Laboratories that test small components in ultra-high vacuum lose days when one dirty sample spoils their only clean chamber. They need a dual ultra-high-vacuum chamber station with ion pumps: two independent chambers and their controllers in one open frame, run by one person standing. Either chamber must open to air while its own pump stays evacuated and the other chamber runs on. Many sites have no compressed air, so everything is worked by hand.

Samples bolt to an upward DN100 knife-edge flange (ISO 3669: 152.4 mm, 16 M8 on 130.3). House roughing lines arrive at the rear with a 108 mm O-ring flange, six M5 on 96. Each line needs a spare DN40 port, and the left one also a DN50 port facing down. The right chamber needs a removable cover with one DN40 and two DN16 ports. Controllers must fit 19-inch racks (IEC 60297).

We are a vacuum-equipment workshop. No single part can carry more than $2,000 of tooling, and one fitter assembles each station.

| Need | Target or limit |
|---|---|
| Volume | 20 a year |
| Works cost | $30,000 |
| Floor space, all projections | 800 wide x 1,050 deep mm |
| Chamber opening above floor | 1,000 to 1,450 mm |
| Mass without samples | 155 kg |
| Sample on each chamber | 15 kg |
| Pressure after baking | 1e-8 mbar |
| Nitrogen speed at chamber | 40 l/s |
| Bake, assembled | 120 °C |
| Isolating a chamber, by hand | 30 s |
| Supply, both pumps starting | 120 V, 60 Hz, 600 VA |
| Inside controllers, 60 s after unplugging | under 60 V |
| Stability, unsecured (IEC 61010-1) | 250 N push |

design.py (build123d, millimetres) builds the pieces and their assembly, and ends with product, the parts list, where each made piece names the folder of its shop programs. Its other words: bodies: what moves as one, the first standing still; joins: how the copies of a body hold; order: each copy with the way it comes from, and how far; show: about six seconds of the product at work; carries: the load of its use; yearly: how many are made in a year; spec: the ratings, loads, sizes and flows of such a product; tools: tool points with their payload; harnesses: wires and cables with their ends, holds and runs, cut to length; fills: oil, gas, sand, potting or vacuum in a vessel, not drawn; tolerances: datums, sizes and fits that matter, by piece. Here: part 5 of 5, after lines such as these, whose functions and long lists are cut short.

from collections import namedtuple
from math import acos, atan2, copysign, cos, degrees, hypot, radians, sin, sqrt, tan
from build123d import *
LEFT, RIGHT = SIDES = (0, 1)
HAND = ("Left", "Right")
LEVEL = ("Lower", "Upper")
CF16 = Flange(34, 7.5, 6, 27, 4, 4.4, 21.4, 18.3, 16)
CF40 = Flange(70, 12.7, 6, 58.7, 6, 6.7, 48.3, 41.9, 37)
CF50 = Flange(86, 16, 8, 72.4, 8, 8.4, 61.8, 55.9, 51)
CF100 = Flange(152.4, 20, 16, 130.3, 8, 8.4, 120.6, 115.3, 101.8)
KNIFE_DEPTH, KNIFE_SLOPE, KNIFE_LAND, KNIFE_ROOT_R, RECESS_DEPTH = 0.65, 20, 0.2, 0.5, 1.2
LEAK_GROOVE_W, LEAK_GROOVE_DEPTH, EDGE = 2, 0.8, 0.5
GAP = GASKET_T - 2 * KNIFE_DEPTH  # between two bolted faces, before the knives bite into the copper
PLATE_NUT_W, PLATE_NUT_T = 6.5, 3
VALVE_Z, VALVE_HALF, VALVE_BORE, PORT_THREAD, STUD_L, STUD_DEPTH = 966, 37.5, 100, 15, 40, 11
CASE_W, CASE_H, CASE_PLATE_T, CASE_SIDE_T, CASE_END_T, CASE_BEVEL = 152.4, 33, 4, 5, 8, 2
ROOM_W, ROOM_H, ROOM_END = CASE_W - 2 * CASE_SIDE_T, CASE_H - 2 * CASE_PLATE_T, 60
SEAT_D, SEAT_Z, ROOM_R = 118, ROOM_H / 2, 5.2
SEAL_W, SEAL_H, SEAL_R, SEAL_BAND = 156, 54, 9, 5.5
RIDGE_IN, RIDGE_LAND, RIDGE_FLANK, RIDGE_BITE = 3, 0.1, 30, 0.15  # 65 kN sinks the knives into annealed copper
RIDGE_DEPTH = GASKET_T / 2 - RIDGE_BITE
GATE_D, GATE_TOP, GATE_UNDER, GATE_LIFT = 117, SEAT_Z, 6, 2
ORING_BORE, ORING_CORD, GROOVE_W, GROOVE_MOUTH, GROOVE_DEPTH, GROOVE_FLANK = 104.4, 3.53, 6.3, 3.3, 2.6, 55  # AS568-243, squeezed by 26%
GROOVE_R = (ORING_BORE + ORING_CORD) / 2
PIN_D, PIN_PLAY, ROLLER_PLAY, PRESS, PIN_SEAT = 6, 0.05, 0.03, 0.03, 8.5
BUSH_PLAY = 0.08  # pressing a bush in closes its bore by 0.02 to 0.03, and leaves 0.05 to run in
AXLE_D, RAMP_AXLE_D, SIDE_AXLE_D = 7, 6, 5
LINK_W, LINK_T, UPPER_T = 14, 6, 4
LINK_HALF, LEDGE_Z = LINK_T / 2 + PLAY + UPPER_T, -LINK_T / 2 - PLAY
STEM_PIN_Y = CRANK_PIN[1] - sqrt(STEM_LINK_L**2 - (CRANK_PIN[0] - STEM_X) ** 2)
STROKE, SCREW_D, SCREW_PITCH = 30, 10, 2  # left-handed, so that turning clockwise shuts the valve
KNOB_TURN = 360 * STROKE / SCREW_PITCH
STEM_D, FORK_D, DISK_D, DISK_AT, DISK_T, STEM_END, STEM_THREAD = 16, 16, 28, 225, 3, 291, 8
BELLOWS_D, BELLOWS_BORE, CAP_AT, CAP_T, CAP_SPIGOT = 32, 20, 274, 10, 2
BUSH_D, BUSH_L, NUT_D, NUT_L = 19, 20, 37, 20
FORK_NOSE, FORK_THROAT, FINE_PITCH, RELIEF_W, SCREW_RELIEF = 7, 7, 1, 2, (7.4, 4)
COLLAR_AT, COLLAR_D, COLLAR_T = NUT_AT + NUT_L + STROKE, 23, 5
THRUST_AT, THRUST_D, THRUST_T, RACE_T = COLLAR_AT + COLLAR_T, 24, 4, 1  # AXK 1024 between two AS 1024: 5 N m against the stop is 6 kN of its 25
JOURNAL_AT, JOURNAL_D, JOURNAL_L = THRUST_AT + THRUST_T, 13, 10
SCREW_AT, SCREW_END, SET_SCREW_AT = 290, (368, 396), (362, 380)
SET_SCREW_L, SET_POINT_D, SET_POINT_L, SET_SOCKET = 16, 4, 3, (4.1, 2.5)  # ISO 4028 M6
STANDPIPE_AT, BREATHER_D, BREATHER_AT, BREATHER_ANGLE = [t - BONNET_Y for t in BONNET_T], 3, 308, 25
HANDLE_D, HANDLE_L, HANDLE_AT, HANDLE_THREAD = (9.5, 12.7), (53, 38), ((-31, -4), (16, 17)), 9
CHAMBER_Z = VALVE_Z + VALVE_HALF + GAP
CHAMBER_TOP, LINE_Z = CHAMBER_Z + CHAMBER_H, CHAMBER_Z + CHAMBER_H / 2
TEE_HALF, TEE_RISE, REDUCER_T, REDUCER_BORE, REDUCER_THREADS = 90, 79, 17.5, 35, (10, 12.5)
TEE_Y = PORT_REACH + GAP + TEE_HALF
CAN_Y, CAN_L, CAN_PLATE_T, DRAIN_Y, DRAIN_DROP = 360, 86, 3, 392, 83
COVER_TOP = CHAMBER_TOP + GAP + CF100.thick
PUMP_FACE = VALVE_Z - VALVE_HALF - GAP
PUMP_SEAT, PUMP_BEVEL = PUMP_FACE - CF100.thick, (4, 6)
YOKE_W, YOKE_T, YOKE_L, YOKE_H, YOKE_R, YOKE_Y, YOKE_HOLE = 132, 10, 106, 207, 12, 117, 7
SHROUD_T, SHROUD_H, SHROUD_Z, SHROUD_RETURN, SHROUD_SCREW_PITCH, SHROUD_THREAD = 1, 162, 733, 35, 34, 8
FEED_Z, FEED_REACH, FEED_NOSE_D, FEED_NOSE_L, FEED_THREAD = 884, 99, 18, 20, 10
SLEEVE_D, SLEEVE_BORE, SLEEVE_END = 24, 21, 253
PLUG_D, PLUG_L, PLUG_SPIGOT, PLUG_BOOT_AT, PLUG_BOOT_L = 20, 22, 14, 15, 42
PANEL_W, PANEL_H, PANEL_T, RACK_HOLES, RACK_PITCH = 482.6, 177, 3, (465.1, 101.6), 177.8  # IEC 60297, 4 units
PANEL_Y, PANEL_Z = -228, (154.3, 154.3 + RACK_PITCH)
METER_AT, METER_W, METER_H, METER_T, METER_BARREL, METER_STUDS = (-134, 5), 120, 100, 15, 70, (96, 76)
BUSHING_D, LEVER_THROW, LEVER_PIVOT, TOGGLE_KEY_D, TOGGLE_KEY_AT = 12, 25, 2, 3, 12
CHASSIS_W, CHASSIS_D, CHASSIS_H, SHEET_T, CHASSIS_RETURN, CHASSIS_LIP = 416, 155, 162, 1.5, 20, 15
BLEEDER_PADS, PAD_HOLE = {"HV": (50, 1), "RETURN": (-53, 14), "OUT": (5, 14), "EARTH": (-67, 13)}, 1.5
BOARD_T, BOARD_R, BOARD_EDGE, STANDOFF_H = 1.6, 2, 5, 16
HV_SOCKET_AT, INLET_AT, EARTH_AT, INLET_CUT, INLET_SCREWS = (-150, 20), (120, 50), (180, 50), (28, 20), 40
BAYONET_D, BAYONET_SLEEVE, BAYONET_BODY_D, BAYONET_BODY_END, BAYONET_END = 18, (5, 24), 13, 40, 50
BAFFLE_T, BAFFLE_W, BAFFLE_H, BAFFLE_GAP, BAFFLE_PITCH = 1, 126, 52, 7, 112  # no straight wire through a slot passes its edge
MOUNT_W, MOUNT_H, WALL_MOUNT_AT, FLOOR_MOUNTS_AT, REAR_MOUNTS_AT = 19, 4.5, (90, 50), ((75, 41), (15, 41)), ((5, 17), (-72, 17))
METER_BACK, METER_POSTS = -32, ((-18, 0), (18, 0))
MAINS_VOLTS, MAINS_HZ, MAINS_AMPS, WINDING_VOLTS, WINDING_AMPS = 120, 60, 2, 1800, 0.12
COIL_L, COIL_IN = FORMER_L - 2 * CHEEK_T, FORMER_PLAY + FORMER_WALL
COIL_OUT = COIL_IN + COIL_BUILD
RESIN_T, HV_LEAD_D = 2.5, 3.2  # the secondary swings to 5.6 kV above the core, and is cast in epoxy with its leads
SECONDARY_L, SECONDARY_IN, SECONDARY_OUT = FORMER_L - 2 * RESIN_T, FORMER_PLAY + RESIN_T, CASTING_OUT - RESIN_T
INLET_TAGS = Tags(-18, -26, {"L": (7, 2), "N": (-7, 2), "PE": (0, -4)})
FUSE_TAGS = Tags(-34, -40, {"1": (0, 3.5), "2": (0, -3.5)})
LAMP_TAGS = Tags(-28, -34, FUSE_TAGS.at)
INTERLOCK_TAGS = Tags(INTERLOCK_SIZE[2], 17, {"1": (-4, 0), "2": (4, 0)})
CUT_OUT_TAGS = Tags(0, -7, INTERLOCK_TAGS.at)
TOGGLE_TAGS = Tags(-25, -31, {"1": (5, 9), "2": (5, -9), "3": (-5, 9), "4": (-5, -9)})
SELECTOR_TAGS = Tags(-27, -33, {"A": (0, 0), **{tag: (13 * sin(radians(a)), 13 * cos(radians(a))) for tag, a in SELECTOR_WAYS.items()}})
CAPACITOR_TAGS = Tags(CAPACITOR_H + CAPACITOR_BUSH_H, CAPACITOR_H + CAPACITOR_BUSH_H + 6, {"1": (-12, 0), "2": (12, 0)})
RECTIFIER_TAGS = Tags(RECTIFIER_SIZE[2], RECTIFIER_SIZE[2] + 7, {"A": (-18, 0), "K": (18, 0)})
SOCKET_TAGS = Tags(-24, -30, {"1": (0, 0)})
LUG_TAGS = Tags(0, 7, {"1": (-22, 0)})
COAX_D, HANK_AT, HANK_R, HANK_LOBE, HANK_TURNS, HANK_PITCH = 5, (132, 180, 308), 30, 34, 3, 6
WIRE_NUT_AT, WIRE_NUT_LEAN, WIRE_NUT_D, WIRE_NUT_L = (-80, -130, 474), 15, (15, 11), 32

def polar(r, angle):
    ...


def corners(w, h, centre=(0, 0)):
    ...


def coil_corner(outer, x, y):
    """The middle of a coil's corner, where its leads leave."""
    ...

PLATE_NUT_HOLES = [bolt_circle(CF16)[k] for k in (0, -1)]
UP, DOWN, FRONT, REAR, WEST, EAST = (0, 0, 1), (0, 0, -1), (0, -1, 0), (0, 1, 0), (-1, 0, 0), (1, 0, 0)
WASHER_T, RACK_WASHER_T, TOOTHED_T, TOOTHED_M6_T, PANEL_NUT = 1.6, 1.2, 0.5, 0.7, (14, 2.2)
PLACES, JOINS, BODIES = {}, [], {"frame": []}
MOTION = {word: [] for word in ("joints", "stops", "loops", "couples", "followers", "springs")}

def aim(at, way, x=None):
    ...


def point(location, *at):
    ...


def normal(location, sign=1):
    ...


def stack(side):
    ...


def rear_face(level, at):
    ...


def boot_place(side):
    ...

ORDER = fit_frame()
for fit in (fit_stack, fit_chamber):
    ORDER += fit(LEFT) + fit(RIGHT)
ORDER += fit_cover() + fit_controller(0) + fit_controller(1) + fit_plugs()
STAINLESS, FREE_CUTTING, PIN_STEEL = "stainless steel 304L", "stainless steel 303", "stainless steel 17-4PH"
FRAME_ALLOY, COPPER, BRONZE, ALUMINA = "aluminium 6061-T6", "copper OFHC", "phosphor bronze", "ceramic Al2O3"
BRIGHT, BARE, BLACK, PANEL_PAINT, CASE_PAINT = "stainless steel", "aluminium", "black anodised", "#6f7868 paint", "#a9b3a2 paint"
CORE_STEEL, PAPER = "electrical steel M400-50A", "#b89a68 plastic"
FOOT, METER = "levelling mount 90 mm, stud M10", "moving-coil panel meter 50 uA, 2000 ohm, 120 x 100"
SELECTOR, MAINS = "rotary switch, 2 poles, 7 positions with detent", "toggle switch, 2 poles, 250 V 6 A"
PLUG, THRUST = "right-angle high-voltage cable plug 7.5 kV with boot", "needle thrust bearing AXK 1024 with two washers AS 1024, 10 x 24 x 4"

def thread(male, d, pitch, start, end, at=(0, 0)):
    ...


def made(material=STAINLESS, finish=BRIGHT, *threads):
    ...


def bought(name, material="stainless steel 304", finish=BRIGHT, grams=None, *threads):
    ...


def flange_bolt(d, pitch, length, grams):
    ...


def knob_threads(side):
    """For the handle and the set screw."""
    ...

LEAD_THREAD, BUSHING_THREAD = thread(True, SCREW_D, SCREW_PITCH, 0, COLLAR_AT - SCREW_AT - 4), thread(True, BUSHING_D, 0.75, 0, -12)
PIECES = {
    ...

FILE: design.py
    "Stem": made(STAINLESS, BRIGHT, thread(True, STEM_D, FINE_PITCH, STEM_END + STEM_PIN_Y - STEM_THREAD - 1, STEM_END + STEM_PIN_Y)),
    "Bellows": made("stainless steel 316L"),
    "Bonnet tube": made(),
    "Bellows cap": made(),
    "Stem bush": made(BRONZE, "bronze"),
    "Drive nut": made(BRONZE, "bronze", thread(False, STEM_D, FINE_PITCH, 0, STEM_THREAD), thread(False, SCREW_D, SCREW_PITCH, STEM_THREAD, NUT_L)),
    "Guide rod": made(PIN_STEEL),
    "Left drive screw": made(PIN_STEEL, BRIGHT, LEAD_THREAD),
    "Right drive screw": made(PIN_STEEL, BRIGHT, LEAD_THREAD),
    "Screw bush": made(BRONZE, "bronze"),
    "Thrust race": bought(THRUST, "bearing steel 100Cr6", "steel", 3),
    "Thrust bearing": bought(THRUST, "bearing steel 100Cr6", "steel", 6),
    "Left standpipe": made(FRAME_ALLOY, BLACK),
    "Right standpipe": made(FRAME_ALLOY, BLACK),
    "Left knob": made(FRAME_ALLOY, BLACK, *knob_threads(LEFT)),
    "Right knob": made(FRAME_ALLOY, BLACK, *knob_threads(RIGHT)),
    "Left handle": made(FREE_CUTTING, BRIGHT, thread(True, 6, 1, -2, -HANDLE_THREAD)),
    "Right handle": made(FRAME_ALLOY, BLACK, thread(True, 6, 1, -2, -HANDLE_THREAD)),
    # Ion pumps
    "Pump shell": made(),
    "Pump end": made(),
    "Pump floor": made(),
    "Pump roof": made(),
    "Pump neck": made(),
    "Pump flange": made(),
    "Pump boss": made(),
    "Pump hanger": made(),
    "Feedthrough tube": made(),
    "Yoke": made("mild steel S235", "black paint"),
    "Magnet": bought("ferrite block magnet 150 x 100 x 25, 0.39 T", "ferrite magnet", "dark grey paint", 1820),
    "Magnet cover": made("stainless steel 304"),
    "Anode cell": made(),
    "Anode strap": made(),
    "Insulator": made(ALUMINA, "white ceramic"),
    "Sputter shield": made(),
    "Element bracket": made(),
    "Cathode": made("titanium grade 2", "titanium"),
    "Anode bus": made(),
    "Anode post": made(),
    "Feedthrough body": made(STAINLESS, BRIGHT, thread(True, FEED_NOSE_D, FINE_PITCH, FEED_THREAD - RELIEF_W - CF16.thick - FEED_NOSE_L, -CF16.thick - FEED_NOSE_L)),
    "Feedthrough collar": made("nickel alloy Kovar"),
    "Feedthrough ceramic": made(ALUMINA, "white ceramic"),
    "Feedthrough cap": made("nickel alloy Kovar"),
    "Feedthrough pin": made("nickel alloy Kovar"),
    "HV sleeve": made(FRAME_ALLOY, BARE, thread(False, FEED_NOSE_D, FINE_PITCH, 0, FEED_THREAD)),
    "HV liner": made("PTFE", "white plastic"),
    "HV plug": bought(PLUG, "brass C360", "nickel", 55, {"male": False, "d": 3, "pitch": 0.5, "from": [0, -SLEEVE_BORE / 2, -PLUG_SPIGOT / 2], "to": [0, -4, -PLUG_SPIGOT / 2]}),
    "HV boot": bought(PLUG, "silicone", "black rubber", 4),
    # Controllers
    "Front panel": made("aluminium 5052-H32", PANEL_PAINT),
    "Chassis wrap": made("steel DC01", CASE_PAINT),
    "Chassis floor": made("steel DC01", "zinc steel"),
    "Chassis lid": made("steel DC01", CASE_PAINT),
    "Vent baffle": made("steel DC01", "zinc steel"),
    "Meter guard": made("stainless steel 304"),
    "Selector knob": made("ABS", "black plastic"),
    "Selector cap": made("aluminium 5052-H32", BARE),
    "Bleeder board": made("FR4", "green plastic"),
    "Meter board": made("FR4", "green plastic"),
    "E core": made(CORE_STEEL, "steel"),
    "I core": made(CORE_STEEL, "steel"),
    "Core shunt": made(CORE_STEEL, "steel"),
    "Shunt shim": made("aramid paper", PAPER),
    "Core frame": made("steel DC01", "zinc steel"),
    "Coil former": made("insulation winding", PAPER),
    "Coil cheek": made("pressboard", PAPER),
    "Coil barrier": made("pressboard", PAPER),
    "Primary coil": made("copper winding", "copper"),
    "Secondary former": made("insulation winding", PAPER),
    "Secondary coil": made("copper winding", "copper"),
    "Secondary casting": made("cast epoxy", "#7a3b22 plastic"),
    "Meter case": bought(METER, "bakelite", "#33363a plastic", 300, *[thread(True, 4, 0.7, -1, -10, at) for at in corners(*METER_STUDS)],
                         *[thread(True, 4, 0.7, METER_BACK, METER_BACK - 8, at) for at in METER_POSTS]),
    "Meter dial": bought(METER, "aluminium 5052-H32", "#c9c49a paint", 15),
    "Meter needle": bought(METER, "aluminium 5052-H32", "black paint", 0.1),
    "Meter glass": bought(METER, "glass", "clear", 21),
    "Selector switch": bought(SELECTOR, "bakelite", "dark grey plastic", 35, thread(True, BUSHING_D, 0.75, -PANEL_T, 2.6)),
    "Selector shaft": bought(SELECTOR, "mild steel S235", "zinc steel", 6),
    "Mains switch": bought(MAINS, "bakelite", "black plastic", 28, thread(True, BUSHING_D, 0.75, -PANEL_T, 5)),
    "Mains lever": bought(MAINS, "PA6", "#e4e0c8 plastic", 2),
    "Power lamp": bought("neon panel lamp 120 V 0.2 W", "PC", "#3a0f0c plastic", 10, BUSHING_THREAD),
    "Fuse holder": bought("panel fuse holder with fuse 5 x 20, T2.5A 250 V", "bakelite", "black plastic", 10, BUSHING_THREAD),
    "Lid interlock": bought("miniature microswitch, normally open, 250 V 10 A", "PA6", "black plastic", 6),
    "HV socket": bought("coaxial high-voltage bulkhead socket 10 kV, two-stud bayonet, recessed pin", "brass C360", "nickel", 25, thread(True, BUSHING_D, 0.75, 0, -10)),
    "Bayonet plug": bought("coaxial high-voltage cable plug 10 kV, two-stud bayonet, shrouded contact, the mate of the socket", "brass C360", "nickel", 32),
    "Thermal cut-out": bought("one-shot thermal cut-out 121 C, 250 V 10 A, in an insulating case with two solder tags", "bakelite", "black plastic", 3),
    "Mains inlet": bought("IEC 60320 C14 inlet 250 V 10 A", "PA6", "black plastic", 14),
    # Large enough that the doubler cannot resonate with the saturating core while the pump starts or arcs
    "Capacitor": bought("oil-filled film capacitor 0.68 uF 4 kV, 8 kV from tags to can, with 10 Mohm discharge resistor, stud M8", "aluminium 1050-H14", BARE, 210, thread(True, 8, 1.25, 0, -10)),
    "Rectifier": bought("potted high-voltage rectifier 12 kV 0.75 A, chassis mounting", "cast epoxy", "black plastic", 50),
    "Socket lug": bought("solder lug for a 12 mm bush, tinned", "brass C360", "nickel", 1.5),
    "Tie mount": bought("self-adhesive cable tie mount 19 x 19", "PA6", "white plastic", 0.8),
    "Hank tie": bought("hook-and-loop cable tie 8 wide", "fabric", "#c07a1c plastic", 1),
    "Wire nut": bought("twist-on wire connector with wings, AWG18 to 10", "PP", "#c8321e plastic", 3),
    "Earth stud": {"bought": "STUD M4x12"},
    "Panel nut": bought("panel nut M12x0.75", "brass C360", "nickel", 1, thread(False, BUSHING_D, 0.75, 0, PANEL_NUT[1])),
    "Standoff": {"bought": f"STANDOFF M3x{STANDOFF_H}"},
    "Baffle standoff": {"bought": f"STANDOFF M3x{BAFFLE_GAP + BAFFLE_T}"},
    "Clinch nut": {"bought": "CLINCH M4"},
    "Clinch nut M3": {"bought": "CLINCH M3"},
    "Earth screw": bought("ISO7045 M4x8"),
    "Toothed washer M4": bought("toothed lock washer DIN 6798 A 4.3", grams=0.2),
    "Toothed washer M6": bought("toothed lock washer DIN 6798 A 6.4", grams=0.4),
    # Fasteners
    "Flange bolt M8x30": flange_bolt(8, 1.25, 30, 17),
    "Flange bolt M8x35": flange_bolt(8, 1.25, 35, 19),
    "Flange bolt M6x20": flange_bolt(6, 1, 20, 7),
    "Hex bolt M6x16": bought("ISO4017 M6x16"),
    "Hex bolt M6x20": bought("ISO4017 M6x20"),
    "Hex bolt M8x16": bought("ISO4017 M8x16"),
    "Hex bolt M8x25": bought("ISO4017 M8x25"),
    "Hex bolt M8x50": bought("ISO4017 M8x50"),
    "Cap screw M4x20": bought("ISO4762 M4x20"),
    "Cap screw M4x60": bought("ISO4762 M4x60"),
    "Cap screw M5x16": bought("ISO4762 M5x16"),
    "Cap screw M5x50": bought("ISO4762 M5x50"),
    "Cap screw M6x30": bought("ISO4762 M6x30"),
    "Cap screw M6x40": bought("ISO4762 M6x40"),
    "Cap screw M6x55": bought("ISO4762 M6x55"),
    "Vented screw M4x10": bought("vented socket cap screw M4x10, A4, silver plated", "stainless steel 316", BRIGHT, 1.8, thread(True, 4, 0.7, 0, -10)),
    "Countersunk screw M6x30": bought("ISO10642 M6x30"),
    "Pan screw M3x6": bought("ISO7045 M3x6"),
    "Pan screw M3x16": bought("ISO7045 M3x16"),
    "Pan screw M4x10": bought("ISO7045 M4x10"),
    "Set screw M4x8": bought("ISO4026 M4x8"),
    "Set screw M6x16": bought("dog-point set screw ISO 4028 M6x16, class 45H", "alloy steel 42CrMo4", "blackened steel", 2.2, thread(True, 6, 1, 0, SET_POINT_L - SET_SCREW_L)),
    "Set screw M8x40": bought("ISO4026 M8x40"),  # A2-70, as it serves as a stud
    "Stud M6x18": bought("ROD M6x18"),
    "Stud M8x40": bought("ROD M8x40"),
    "Stud M8x50": bought("ROD M8x50", finish="blackened steel"),
    "Nut M3": bought("ISO4032 M3"),
    "Nut M4": bought("ISO4032 M4"),
    "Nut M5": bought("ISO4032 M5"),
    "Nut M6": bought("ISO4032 M6"),
    "Nut M8": bought("ISO4032 M8"),
    "Nut M10": {"bought": "ISO4032 M10"},
    "Plate nut": bought("plate nut for CF16 flanges, two M4", "stainless steel 304", BRIGHT, 2.5, *[thread(False, CF16.bolt, 0.7, 0, PLATE_NUT_T, at) for at in PLATE_NUT_HOLES]),
    "Washer M6": bought("ISO7089 M6"),
    "Washer M8": bought("ISO7089 M8"),
    "Washer M10": {"bought": "ISO7089 M10"},
    "Rack washer": bought("large washer ISO 7093 M5", grams=1.4),
    "Dowel 4x14": bought("ISO2338 4x14"),
    "Link clip": bought("DIN6799 5"),
}

# Supplies, the same for each controller:
#   120 V, about 2 A on short circuit, from the C14 inlet through fuse, lid interlock, toggle, trip relay and thermal cut-out to the primary coil and the neon lamp across it
#   1800 V, 120 mA on short circuit, from the secondary coil to the doubler: two rectifiers and two capacitors on the chassis floor
#   12 V, 40 mA from the module on the meter board to the trip relay, which drops out and stays out at 9 mA of pump current, or if that supply fails;
#   the selector's first two positions are START, in which the trip is off, and the other five are PROTECT
#   +5 kV, 50 mA on short circuit, from the doubler through the rear socket and a coaxial cable to the anodes;
#   the cable's screen returns the pump current to the meter's shunts. The upper unit feeds the left pump, the lower the right
#   earth wires bond panel, floor and lid to the wrap, and earth leads both pumps to the chassis, in case a screen breaks;
#   the supply is earthed three times: at the socket's lug, and through a plated screw hole of each board
PUMP_VOLTS, PUMP_AMPS = 5000, 0.05
EARTH_WIRE, BOND_WIRE = "AWG16 black", "AWG16 green-yellow"
ON_LID = PANEL_Z[1] + CHASSIS_H / 2 + 2 * SHEET_T + 1.5


def hank():
    """The spare length of the right cable hangs in figures of eight, tied at the waist."""
    x, y, z = HANK_AT
    lobes = [(k - HANK_TURNS + a / 360, (-1) ** k, *polar(HANK_R, 90 + a)) for k in range(-1, 2 * HANK_TURNS + 1) for a in range(30, 331, 30)]
    return [[round(v, 1) for v in (x + across, y - HANK_PITCH * turn, z + way * (up - HANK_LOBE))] for turn, way, across, up in lobes[8:-10]]


def high_voltage_cable(side, length, way, **more):
    level = 1 - side
    return {
        "name": f"{HAND[side]} high voltage",
        "ends": {"pump": {"on": f"HV boot-{side + 1}", "by": "mould", "at": point(boot_place(side), 0, 0, PLUG_BOOT_L), "out": list(DOWN)},
                 "unit": {"on": f"Bayonet plug-{level + 1}", "by": "mould", "at": point(rear_face(level, HV_SOCKET_AT), 0, 0, BAYONET_END), "out": list(REAR)}},
        "runs": [{"via": ["pump", length, *way, "unit"], **more}],
        "cables": [{"kind": "coax 7.5 kV", "d": COAX_D, "from": "unit", "to": "pump", "amps": PUMP_AMPS}],
    }


def pump_earth(side, cover, x, y, out):
    """Under the lower screw of a magnet cover."""
    at = point(stack(side), x * (YOKE_W - YOKE_T) / 2, y * (YOKE_Y + YOKE_L / 2 + SHROUD_T), SHROUD_Z - SHROUD_SCREW_PITCH / 2)
    return {"on": cover, "by": "ring M3", "at": at, "out": list(out), "row": [0, y, 0]}


def chassis_earth(level, out):
    return {"on": f"Chassis wrap-{level + 1}", "by": "ring M4", "at": point(rear_face(level, EARTH_AT)), "out": list(out), "row": list(REAR)}


def soldered(piece, number, tags, *pins):
    location = PLACES[piece][number - 1]
    spots = {pin: point(location, *tags.at[pin], tags.tip) for pin in pins or tags.at}
    middle = [round(sum(values) / len(spots), 3) for values in zip(*spots.values())]
    return {"on": f"{piece}-{number}", "by": "solder", "at": middle, "pins": spots, "out": normal(location, copysign(1, tags.tip))}


def controller_wiring(level):
    """Everything under the lid; places are from the middle of the panel's face."""
    name, n, unit = LEVEL[level], level + 1, Pos(0, PANEL_Y, PANEL_Z[level])

    def at(*spot):
        return point(unit, *spot)

    def harness(title, ends, runs, after="panel", **more):
        return {"name": f"{name} {title}", "after": f"@{name.lower()} {after}", "ends": ends, "runs": runs, **more}

    def fork(spot, along):
        return {"at": at(*spot), "along": list(along)}

    def meter_board(reference):
        return {"board": f"Meter board-{n}", "ref": reference}

    def pad(net):
        return {"board": f"Bleeder board-{n}", "ref": f"J{list(BLEEDER_PADS).index(net) + 1}"}

    def can(k, pin):
        return soldered("Capacitor", 2 * level + k, CAPACITOR_TAGS, pin)

    def rectifier(k, pin):
        return soldered("Rectifier", 2 * level + k, RECTIFIER_TAGS, pin)

    def tie(k):
        k += level * len(PLACES["Tie mount"]) // 2
        seat = PLACES["Tie mount"][k]
        return {"tie": f"Tie mount-{k + 1}", "at": point(seat, 0, 0, MOUNT_H + 3), "along": normal(seat * aim((0, 0, 0), WEST))}

    def winding(piece, x, y, outer=SECONDARY_OUT, length=SECONDARY_L, **more):
        """Flying leads from a corner of the coil."""
        spot = point(PLACES[piece][level], *coil_corner(outer, x, y), length / 2)
        return {"on": f"{piece}-{n}", "by": "lead", "at": spot, "out": [x, y, 0], **more}

    def stud(k, out, thick=SHEET_T):
        k += level * len(PLACES["Earth stud"]) // 2
        seat = PLACES["Earth stud"][k]
        return {"on": f"Earth stud-{k + 1}", "by": "ring M4", "at": point(seat, 0, 0, thick), "out": list(out), "row": normal(seat)}

    def bond(sheet, start, end, *way, after="panel", **holds):
        return harness(f"{sheet} earth", {"wrap": start, sheet: end}, [["wrap", *way, sheet]], after, holds=holds, wires=[["PE", "wrap.1", f"{sheet}.1", BOND_WIRE, MAINS_AMPS]])

    def lead(title, net, start, end, *way, **holds):
        pins = [next(iter(tip.get("pins", "1"))) for tip in (start, end)]
        cable = {"kind": "1x0.5 silicone cable 10 kV", "d": HV_LEAD_D, "from": "a", "to": "b", "cores": [[net, *pins, "red", WINDING_AMPS]]}
        run = ["a", *(at(*stop) if isinstance(stop, tuple) else stop for stop in way), "b"]
        return harness(f"{title} lead", {"a": start, "b": end}, [run], "wrap", holds=holds, cables=[cable])

    mains = harness(
        "mains",
        {"inlet": soldered("Mains inlet", n, INLET_TAGS, "L", "N"), "fuse": soldered("Fuse holder", n, FUSE_TAGS), "lid": soldered("Lid interlock", n, INTERLOCK_TAGS),
         "toggle": soldered("Mains switch", n, TOGGLE_TAGS), "lamp": soldered("Power lamp", n, LAMP_TAGS), "primary": winding("Primary coil", 1, -1, COIL_OUT, COIL_L, row=list(UP), pitch=4),
         "heat": soldered("Thermal cut-out", n, CUT_OUT_TAGS), "board": {**meter_board("J1"), "out": list(EAST)}},
        [["inlet", 80, "rear"], ["lid", 32, "rear"], ["rear", 32, "wall", 38, "top"], ["top", 32, "fuse"], ["top", 50, "middle"], ["middle", 35, "lamp"],
         ["middle", 85, "low"], ["low", 45, "toggle"], ["low", 45, "heat"], ["low", 75, at(148, 40, -50), "primary"], ["low", 48, "floor 1", 62, "floor 2", 46, "board"]],
        holds={"rear": fork((185, 115, 55), (0.8, -0.6, 0)), "top": fork((184, 62, 40), (-0.8, -0.3, -0.5)), "middle": fork((152, 52, 10), (-0.2, 0, -1)),
               "low": fork((118, 48, -62), (-0.8, 0, -0.6)), "wall": tie(2), "floor 1": tie(0), "floor 2": tie(1)},
        wires=[[net, a, b, f"AWG18 {colour}", MAINS_AMPS] for net, a, b, colour in (
            ("L", "inlet.L", "fuse.1", "black"), ("L_FUSED", "fuse.2", "lid.1", "black"), ("L_CLOSED", "lid.2", "toggle.1", "black"), ("LINE", "toggle.2", "board.2", "black"),
            ("LINE_ON", "board.3", "heat.1", "red"), ("PRIMARY", "heat.2", "primary.1", "red"),
            ("N", "inlet.N", "toggle.3", "white"), ("NEUTRAL", "toggle.4", "board.1", "white"), ("NEUTRAL", "toggle.4", "primary.2", "white"))]
        + [["PRIMARY", "heat.2", "lamp.1", "AWG22 red", 0.002], ["N", "toggle.3", "lamp.2", "AWG22 white", 0.002]])
    earth = harness("inlet earth", {"inlet": soldered("Mains inlet", n, INLET_TAGS, "PE"), "wrap": stud(2, EAST)}, [["inlet", 105, at(108, 112, 62), at(90, 135, 68), "wrap"]], "wrap",
                    wires=[["PE", "inlet.PE", "wrap.1", BOND_WIRE, MAINS_AMPS]])
    bonds = [bond("lid", stud(3, EAST), stud(6, FRONT), 150, at(-160, 125, 60), at(-170, 85, 62), at(-140, 80, 70)),
             bond("panel", stud(4, UP), stud(0, WEST, PANEL_T), 105, at(-196, 135, 35), "wall", 115, at(-185, 35, 52), wall=tie(5)),
             bond("floor", stud(5, DOWN), stud(1, REAR), 80, after="wrap")]

    ranges = [("VOLTS", "7", "brown"), ("VOLTS", "1", "brown"), ("WIPER", "A", "red"), ("LOG", "6", "orange"), ("SHUNT", "5", "yellow"), ("TAP_500UA", "4", "blue"),
              ("TAP_5MA", "3", "violet"), ("TAP_50MA", "2", "grey"), ("SHUNT", "B1", "yellow"), ("SHUNT", "B2", "yellow"), ("TRIP", "B", "white")]
    selector = harness("ranges", {"board": meter_board("J2"), "switch": soldered("Selector switch", n, SELECTOR_TAGS, *(tag for _, tag, _ in ranges))},
                       [{"via": ["board", 190, at(-100, 60, -22), at(-20, 52, -20), "switch"], "cover": "ties"}],
                       wires=[[net, f"board.{k + 1}", f"switch.{tag}", f"AWG24 {colour}", PUMP_AMPS] for k, (net, tag, colour) in enumerate(ranges)])
    posts = {pole: {"on": f"Meter case-{n}", "by": "ring M4", "at": at(METER_AT[0] + x, -METER_BACK, METER_AT[1]), "out": list(DOWN), "row": list(REAR)}
             for pole, (x, _) in zip(("minus", "plus"), METER_POSTS)}
    meter = harness("meter", {"board": meter_board("J4"), **posts}, [["board", 60, "minus"], ["board", 80, "plus"]],
                    wires=[["RETURN", "board.1", "minus.1", "AWG22 black", 0.001], ["WIPER", "board.2", "plus.1", "AWG22 red", 0.001]])
    link = harness("link", {"meter": meter_board("J3"), "bleeder": {"board": f"Bleeder board-{n}", "ref": "J5"}}, [["meter", 60, "bleeder"]],
                   wires=[[net, f"meter.{k + 1}", f"bleeder.{k + 1}", f"AWG22 {colour}", PUMP_AMPS] for k, (net, colour) in enumerate((("EARTH", "yellow"), ("RETURN", "black"), ("VOLTS", "brown")))])
    return [
        lead("winding", "AC", winding("Secondary coil", -1, 1), rectifier(1, "A"), 95, (55, 149, 15), "wall", 130, (-50, 147, 0), wall=tie(3)),
        lead("arm", "AC", rectifier(1, "A"), rectifier(2, "K"), 85, (-108, 139, -25)),
        lead("midpoint", "MID", winding("Secondary coil", -1, -1), can(1, "2"), 126, (62, 54, 15), (52, 62, 58)),
        lead("bridge", "MID", can(1, "2"), can(2, "2"), 80, (32, 103, 64)),
        lead("positive", "HV", can(2, "1"), rectifier(1, "K"), 150, (-10, 130, 55), (-36, 136, 10)),
        lead("return", "RETURN", can(1, "1"), rectifier(2, "A"), 138, (-12, 95, 61), (-50, 135, 32), "wall", 140, (-125, 147, 0), (-160, 141, -18), wall=tie(4)),
        lead("bleeder", "HV", rectifier(1, "K"), pad("HV"), 80, (-51, 120, -30)),
        lead("bleeder return", "RETURN", rectifier(2, "A"), pad("RETURN"), 70, (-166, 124, -28)),
        lead("output", "OUT", soldered("HV socket", n, SOCKET_TAGS), pad("OUT"), 125, (-135, 105, 12), (-108, 110, -20)),
        harness("screen lead", {"lug": soldered("Socket lug", n, LUG_TAGS), "board": pad("EARTH")}, [["lug", 100, "board"]], "wrap", wires=[["EARTH", "lug.1", "board.1", "AWG20 yellow", PUMP_AMPS]]),
        earth, *bonds, mains, selector, meter, link,
    ]


HARNESSES = [
    *controller_wiring(0),
    *controller_wiring(1),
    high_voltage_cable(LEFT, 580, [[-150, 175, 700], [-156, 145, 570], [-158, 110, 455], [-153, 50, 365]]),
    high_voltage_cable(RIGHT, 2057, [[150, 190, 530], [158, 198, 420], *hank(), [60, 145, 262], [-10, 110, 210], [-90, 70, 180], [-140, 25, 175]], dressed=True),
    {
        "name": "Earth",
        "ends": {"left": pump_earth(LEFT, "Magnet cover-2", 1, -1, (0.6, 0, -0.8)), "right": pump_earth(RIGHT, "Magnet cover-8", -1, 1, DOWN), "upper": chassis_earth(1, UP),
                 "joint": {"on": "Wire nut-1", "by": "spring", "at": list(WIRE_NUT_AT), "out": normal(PLACES["Wire nut"][0])}, "fork": {"by": "splice", "at": [-5, -62, 430], "along": [0.8, 0.2, 0.6]}},
        "holds": {"tape": {"by": "tape", "on": "Chassis lid-2", "at": [-38, -78, ON_LID], "along": [0.9, 0.4, 0]}},
        "runs": [["left", 275, [-64, -254, 687], [-57, -225, 633], [-65, -185, 554], [-68, -150, 516], "joint"],
                 ["joint", 150, [-72, -115, 494], [-78, -104, 460], [-72, -98, ON_LID + 6], "tape"], {"via": ["tape", 42, "fork"], "cover": "grey tape"},
                 ["fork", 385, [15, -60, 450], [54, -60, 464], [75, -45, 490], [85, 60, 580], [86, 96, 650], "right"],
                 ["fork", 215, [22, -58, 440], [73, -57, 421], [150, -57, 420], "upper"]],
        "wires": [["PE", f"{a}.1", f"{b}.1", EARTH_WIRE, PUMP_AMPS] for a, b in (("left", "joint"), ("joint", "fork"), ("right", "fork"), ("fork", "upper"))],
    },
    {
        "name": "Earth link",
        "ends": {"upper": chassis_earth(1, DOWN), "lower": chassis_earth(0, UP)},
        "runs": [["upper", 165, "lower"]],
        "wires": [["PE", "upper.1", "lower.1", BOND_WIRE, PUMP_AMPS]],
    },
]

VACUUM_WALLS = ("Chamber tube", "Port tube", "Tee run", "Tee branch", "Cover flange", "Port flange", "Bonnet tube", "Bellows cap", "Bellows", "Pump neck", "Pump shell", "Pump end", "Pump floor", "Pump roof",
                *[f"{hand} {piece}" for hand in HAND for piece in ("case tray", "case plate", "bonnet plate")])
TEST_ITEM_KG = 20
SPEC = {
    "size": [694, 925, 1400],
    "grams": 137000,
    "volts": 120,
    "watts": 2 * MAINS_VOLTS * MAINS_AMPS,  # the volt-amperes of both controllers in starting, most of them reactive
    "mbar": 1e-9,  # with the open flanges closed by the user's test item and roughing line
    "bake_c": 150,
    "vacuum": [f"{piece}-{k + 1}" for piece in VACUUM_WALLS for k in range(len(PLACES[piece]))],
    "mates": [
        ["CF100 flange-2", "CF100 flange", point(stack(LEFT), 0, 0, CHAMBER_TOP), list(UP)],
        ["CF100 flange-4", "CF100 flange", point(stack(RIGHT), 0, 0, CHAMBER_TOP), list(UP)],
        ["Port flange-2", "CF100 flange", point(stack(LEFT), 0, 0, VALVE_Z + VALVE_HALF), list(UP)],
        ["Pump flange-1", "CF100 flange", point(stack(LEFT), 0, 0, PUMP_FACE), list(UP)],
        ["CF50 tapped flange-3", "CF50 flange", point(stack(LEFT), 0, DRAIN_Y, LINE_Z - DRAIN_DROP), list(DOWN)],
        *[[f"Reducer flange-{side + 1}", "CF40 flange", point(stack(side), 0, TEE_Y, LINE_Z + TEE_RISE + GAP + REDUCER_T), list(UP)] for side in SIDES],
        ["Centre flange-1", "CF40 flange", point(stack(RIGHT), 0, 0, COVER_TOP + CF40.thick), list(UP)],
        ["CF16 flange-4", "CF16 flange", point(PLACES["CF16 flange"][3]), normal(PLACES["CF16 flange"][3])],
        ["CF100 gasket-1", "CF100 gasket"],
        ["CF40 gasket-1", "CF40 gasket"],
        ["Front panel-2", "rack 19"],
    ],
    "flows": [{"of": "vacuum", "bar": 1, "in": point(stack(side), 0, 0, CHAMBER_Z + CF100.thick), "out": point(stack(side), 0, 0, PUMP_SEAT),
               "open": {f"{hand.lower()} knob": KNOB_TURN}, "shut": {f"{hand.lower()} knob": 0}, "bore": 95} for side, hand in enumerate(HAND)],
    "work": [{"drive": f"{hand.lower()} knob", "by": "hand", "out": f"{hand.lower()} carriage", "travel": 110} for hand in HAND],
}


def knife_tolerances(cf, z=0, way=1, bevel=EDGE):
    """The recess centres the gasket, and the knife's depth under the face sets its bite."""
    face, recess, knife = [[r, 0, z - way * depth] for r, depth in ((cf.d / 2 - bevel - EDGE, 0), (cf.recess / 2, KNIFE_DEPTH / 2), (cf.knife / 2, KNIFE_DEPTH))]
    return {"datums": [face, recess], "features": [{"at": recess, "size": [0, 0.05]}, {"at": knife, "place": 0.05, "ra": 0.8}]}


def bonnet_tolerances(way):
    """The faces meet, so the knife's depth under its face alone sets the bite."""
    return {"datums": [[0, SEAL_H / 2 + 1, 0]], "features": [{"at": [0, SEAL_H / 2 - RIDGE_IN, -way * RIDGE_DEPTH], "place": 0.03, "ra": 0.8}]}


def round_seat(r, shoulder, z, size):
    seat = [r, 0, z + JOURNAL_L / 2]
    return {"datums": [seat, [shoulder, 0, z]], "features": [{"at": seat, "size": size, "ra": 0.8}]}


KNIVES = {"CF100 flange": CF100, "CF50 flange": CF50, "CF50 tapped flange": CF50, "CF40 blank": CF40, "Centre flange": CF40, "CF16 flange": CF16, "CF16 blank": CF16, "Port flange": CF100}
TRACKS = [[x, -SEAT_D, z] for x, z in ((0, CASE_PLATE_T), (-ROOM_W / 2, CASE_H / 2), (ROOM_W / 2, CASE_H / 2), ((CASE_W + ROOM_W) / 4, CASE_H - CASE_PLATE_T))]  # a tray's floor, walls and rim
TOLERANCES = {
    **{piece: knife_tolerances(cf) for piece, cf in KNIVES.items()},
    "Pump flange": knife_tolerances(CF100, bevel=PUMP_BEVEL[0]),
    "Cover flange": knife_tolerances(CF100, way=-1),
    "Reducer flange": knife_tolerances(CF50, -REDUCER_T, -1),
    "Gate": {"datums": [[0, 0, GATE_TOP]], "features": [{"at": [GROOVE_R, 0, GATE_TOP - GROOVE_DEPTH], "place": 0.05, "ra": 0.8}]},
    **{f"{hand} standpipe": round_seat(JOURNAL_D / 2, (JOURNAL_D + THRUST_D) / 4, JOURNAL_AT - at, "H7") for hand, at in zip(HAND, STANDPIPE_AT)},
    **{f"{hand} drive screw": round_seat((SCREW_D - PIN_PLAY) / 2, (SCREW_D + COLLAR_D) / 4, THRUST_AT - SCREW_AT, "h7") for hand in HAND},
    **{f"{hand} {piece}": bonnet_tolerances(way) for hand in HAND for piece, way in (("body flange", 1), ("bonnet plate", -1))},
    **{f"{hand} case tray": {"datums": [TRACKS[0], TRACKS[1]], "features": [{"at": at, "place": 0.05, "ra": 0.8} for at in TRACKS[2:]]} for hand in HAND},
}
for piece, d, z, shoulder in (("Link pin", PIN_D, -LINK_HALF, [4, 0, 0]), ("Tow pin", AXLE_D, LINK_T / 2, [3.2, 0, 0]), ("Stem", STEM_D, CAP_AT + STEM_PIN_Y, [12, 0, DISK_AT + DISK_T + STEM_PIN_Y])):
    journal = [(d - BUSH_PLAY) / 2, 0, z]
    TOLERANCES[piece] = {"datums": [journal, shoulder], "features": [{"at": journal, "size": "h8", "ra": 0.8}]}
TOLERANCES["Reducer flange"]["features"] += knife_tolerances(CF40)["features"]
TOLERANCES["Port flange"]["features"] += [{"at": [GROOVE_R, 0, SEAT_Z - VALVE_HALF], "place": 0.05, "ra": 0.8}]  # the O-ring's seat

product = {
    "name": "Twin ultra-high-vacuum chamber station with gate valves and ion pumps",
    "yearly": 20,
    "pieces": {name: piece if "bought" in piece else {"folder": name.lower().replace(" ", "_"), **piece} for name, piece in PIECES.items()},
    "bodies": BODIES,
    "joins": JOINS,
    **MOTION,
    "order": ORDER,
    "harnesses": HARNESSES,
    "show": [
        {"move": {"upper mains": 2 * LEVER_THROW, "lower mains": 2 * LEVER_THROW}, "seconds": 0.4},
        {"move": {"upper selector": 90, "lower selector": 120, "upper needle": 20, "lower needle": 20}, "seconds": 0.8},
        {"move": {"right knob": KNOB_TURN, "lower needle": 75}, "seconds": 2},
        {"move": {"left knob": KNOB_TURN, "upper needle": 75, "lower needle": 30}, "seconds": 2},
        {"move": {"left knob": 0, "right knob": 0, "upper needle": 20, "lower needle": 20}, "seconds": 2},
    ],
    "tools": [{"on": copy, "at": at, "payload_kg": TEST_ITEM_KG} for copy, _, at, _ in SPEC["mates"][:2]],
    "carries": [{"on": [copy], "newtons": 10 * TEST_ITEM_KG} for copy in ("CF100 flange-2", "Cover flange-1")],
    "fills": [{"in": f"Pump neck-{side + 1}", "of": "vacuum", "litres": 6} for side in SIDES],
    "tolerances": {piece: {"general": "ISO 2768-mK", **held} for piece, held in TOLERANCES.items()},
    "spec": SPEC,
}
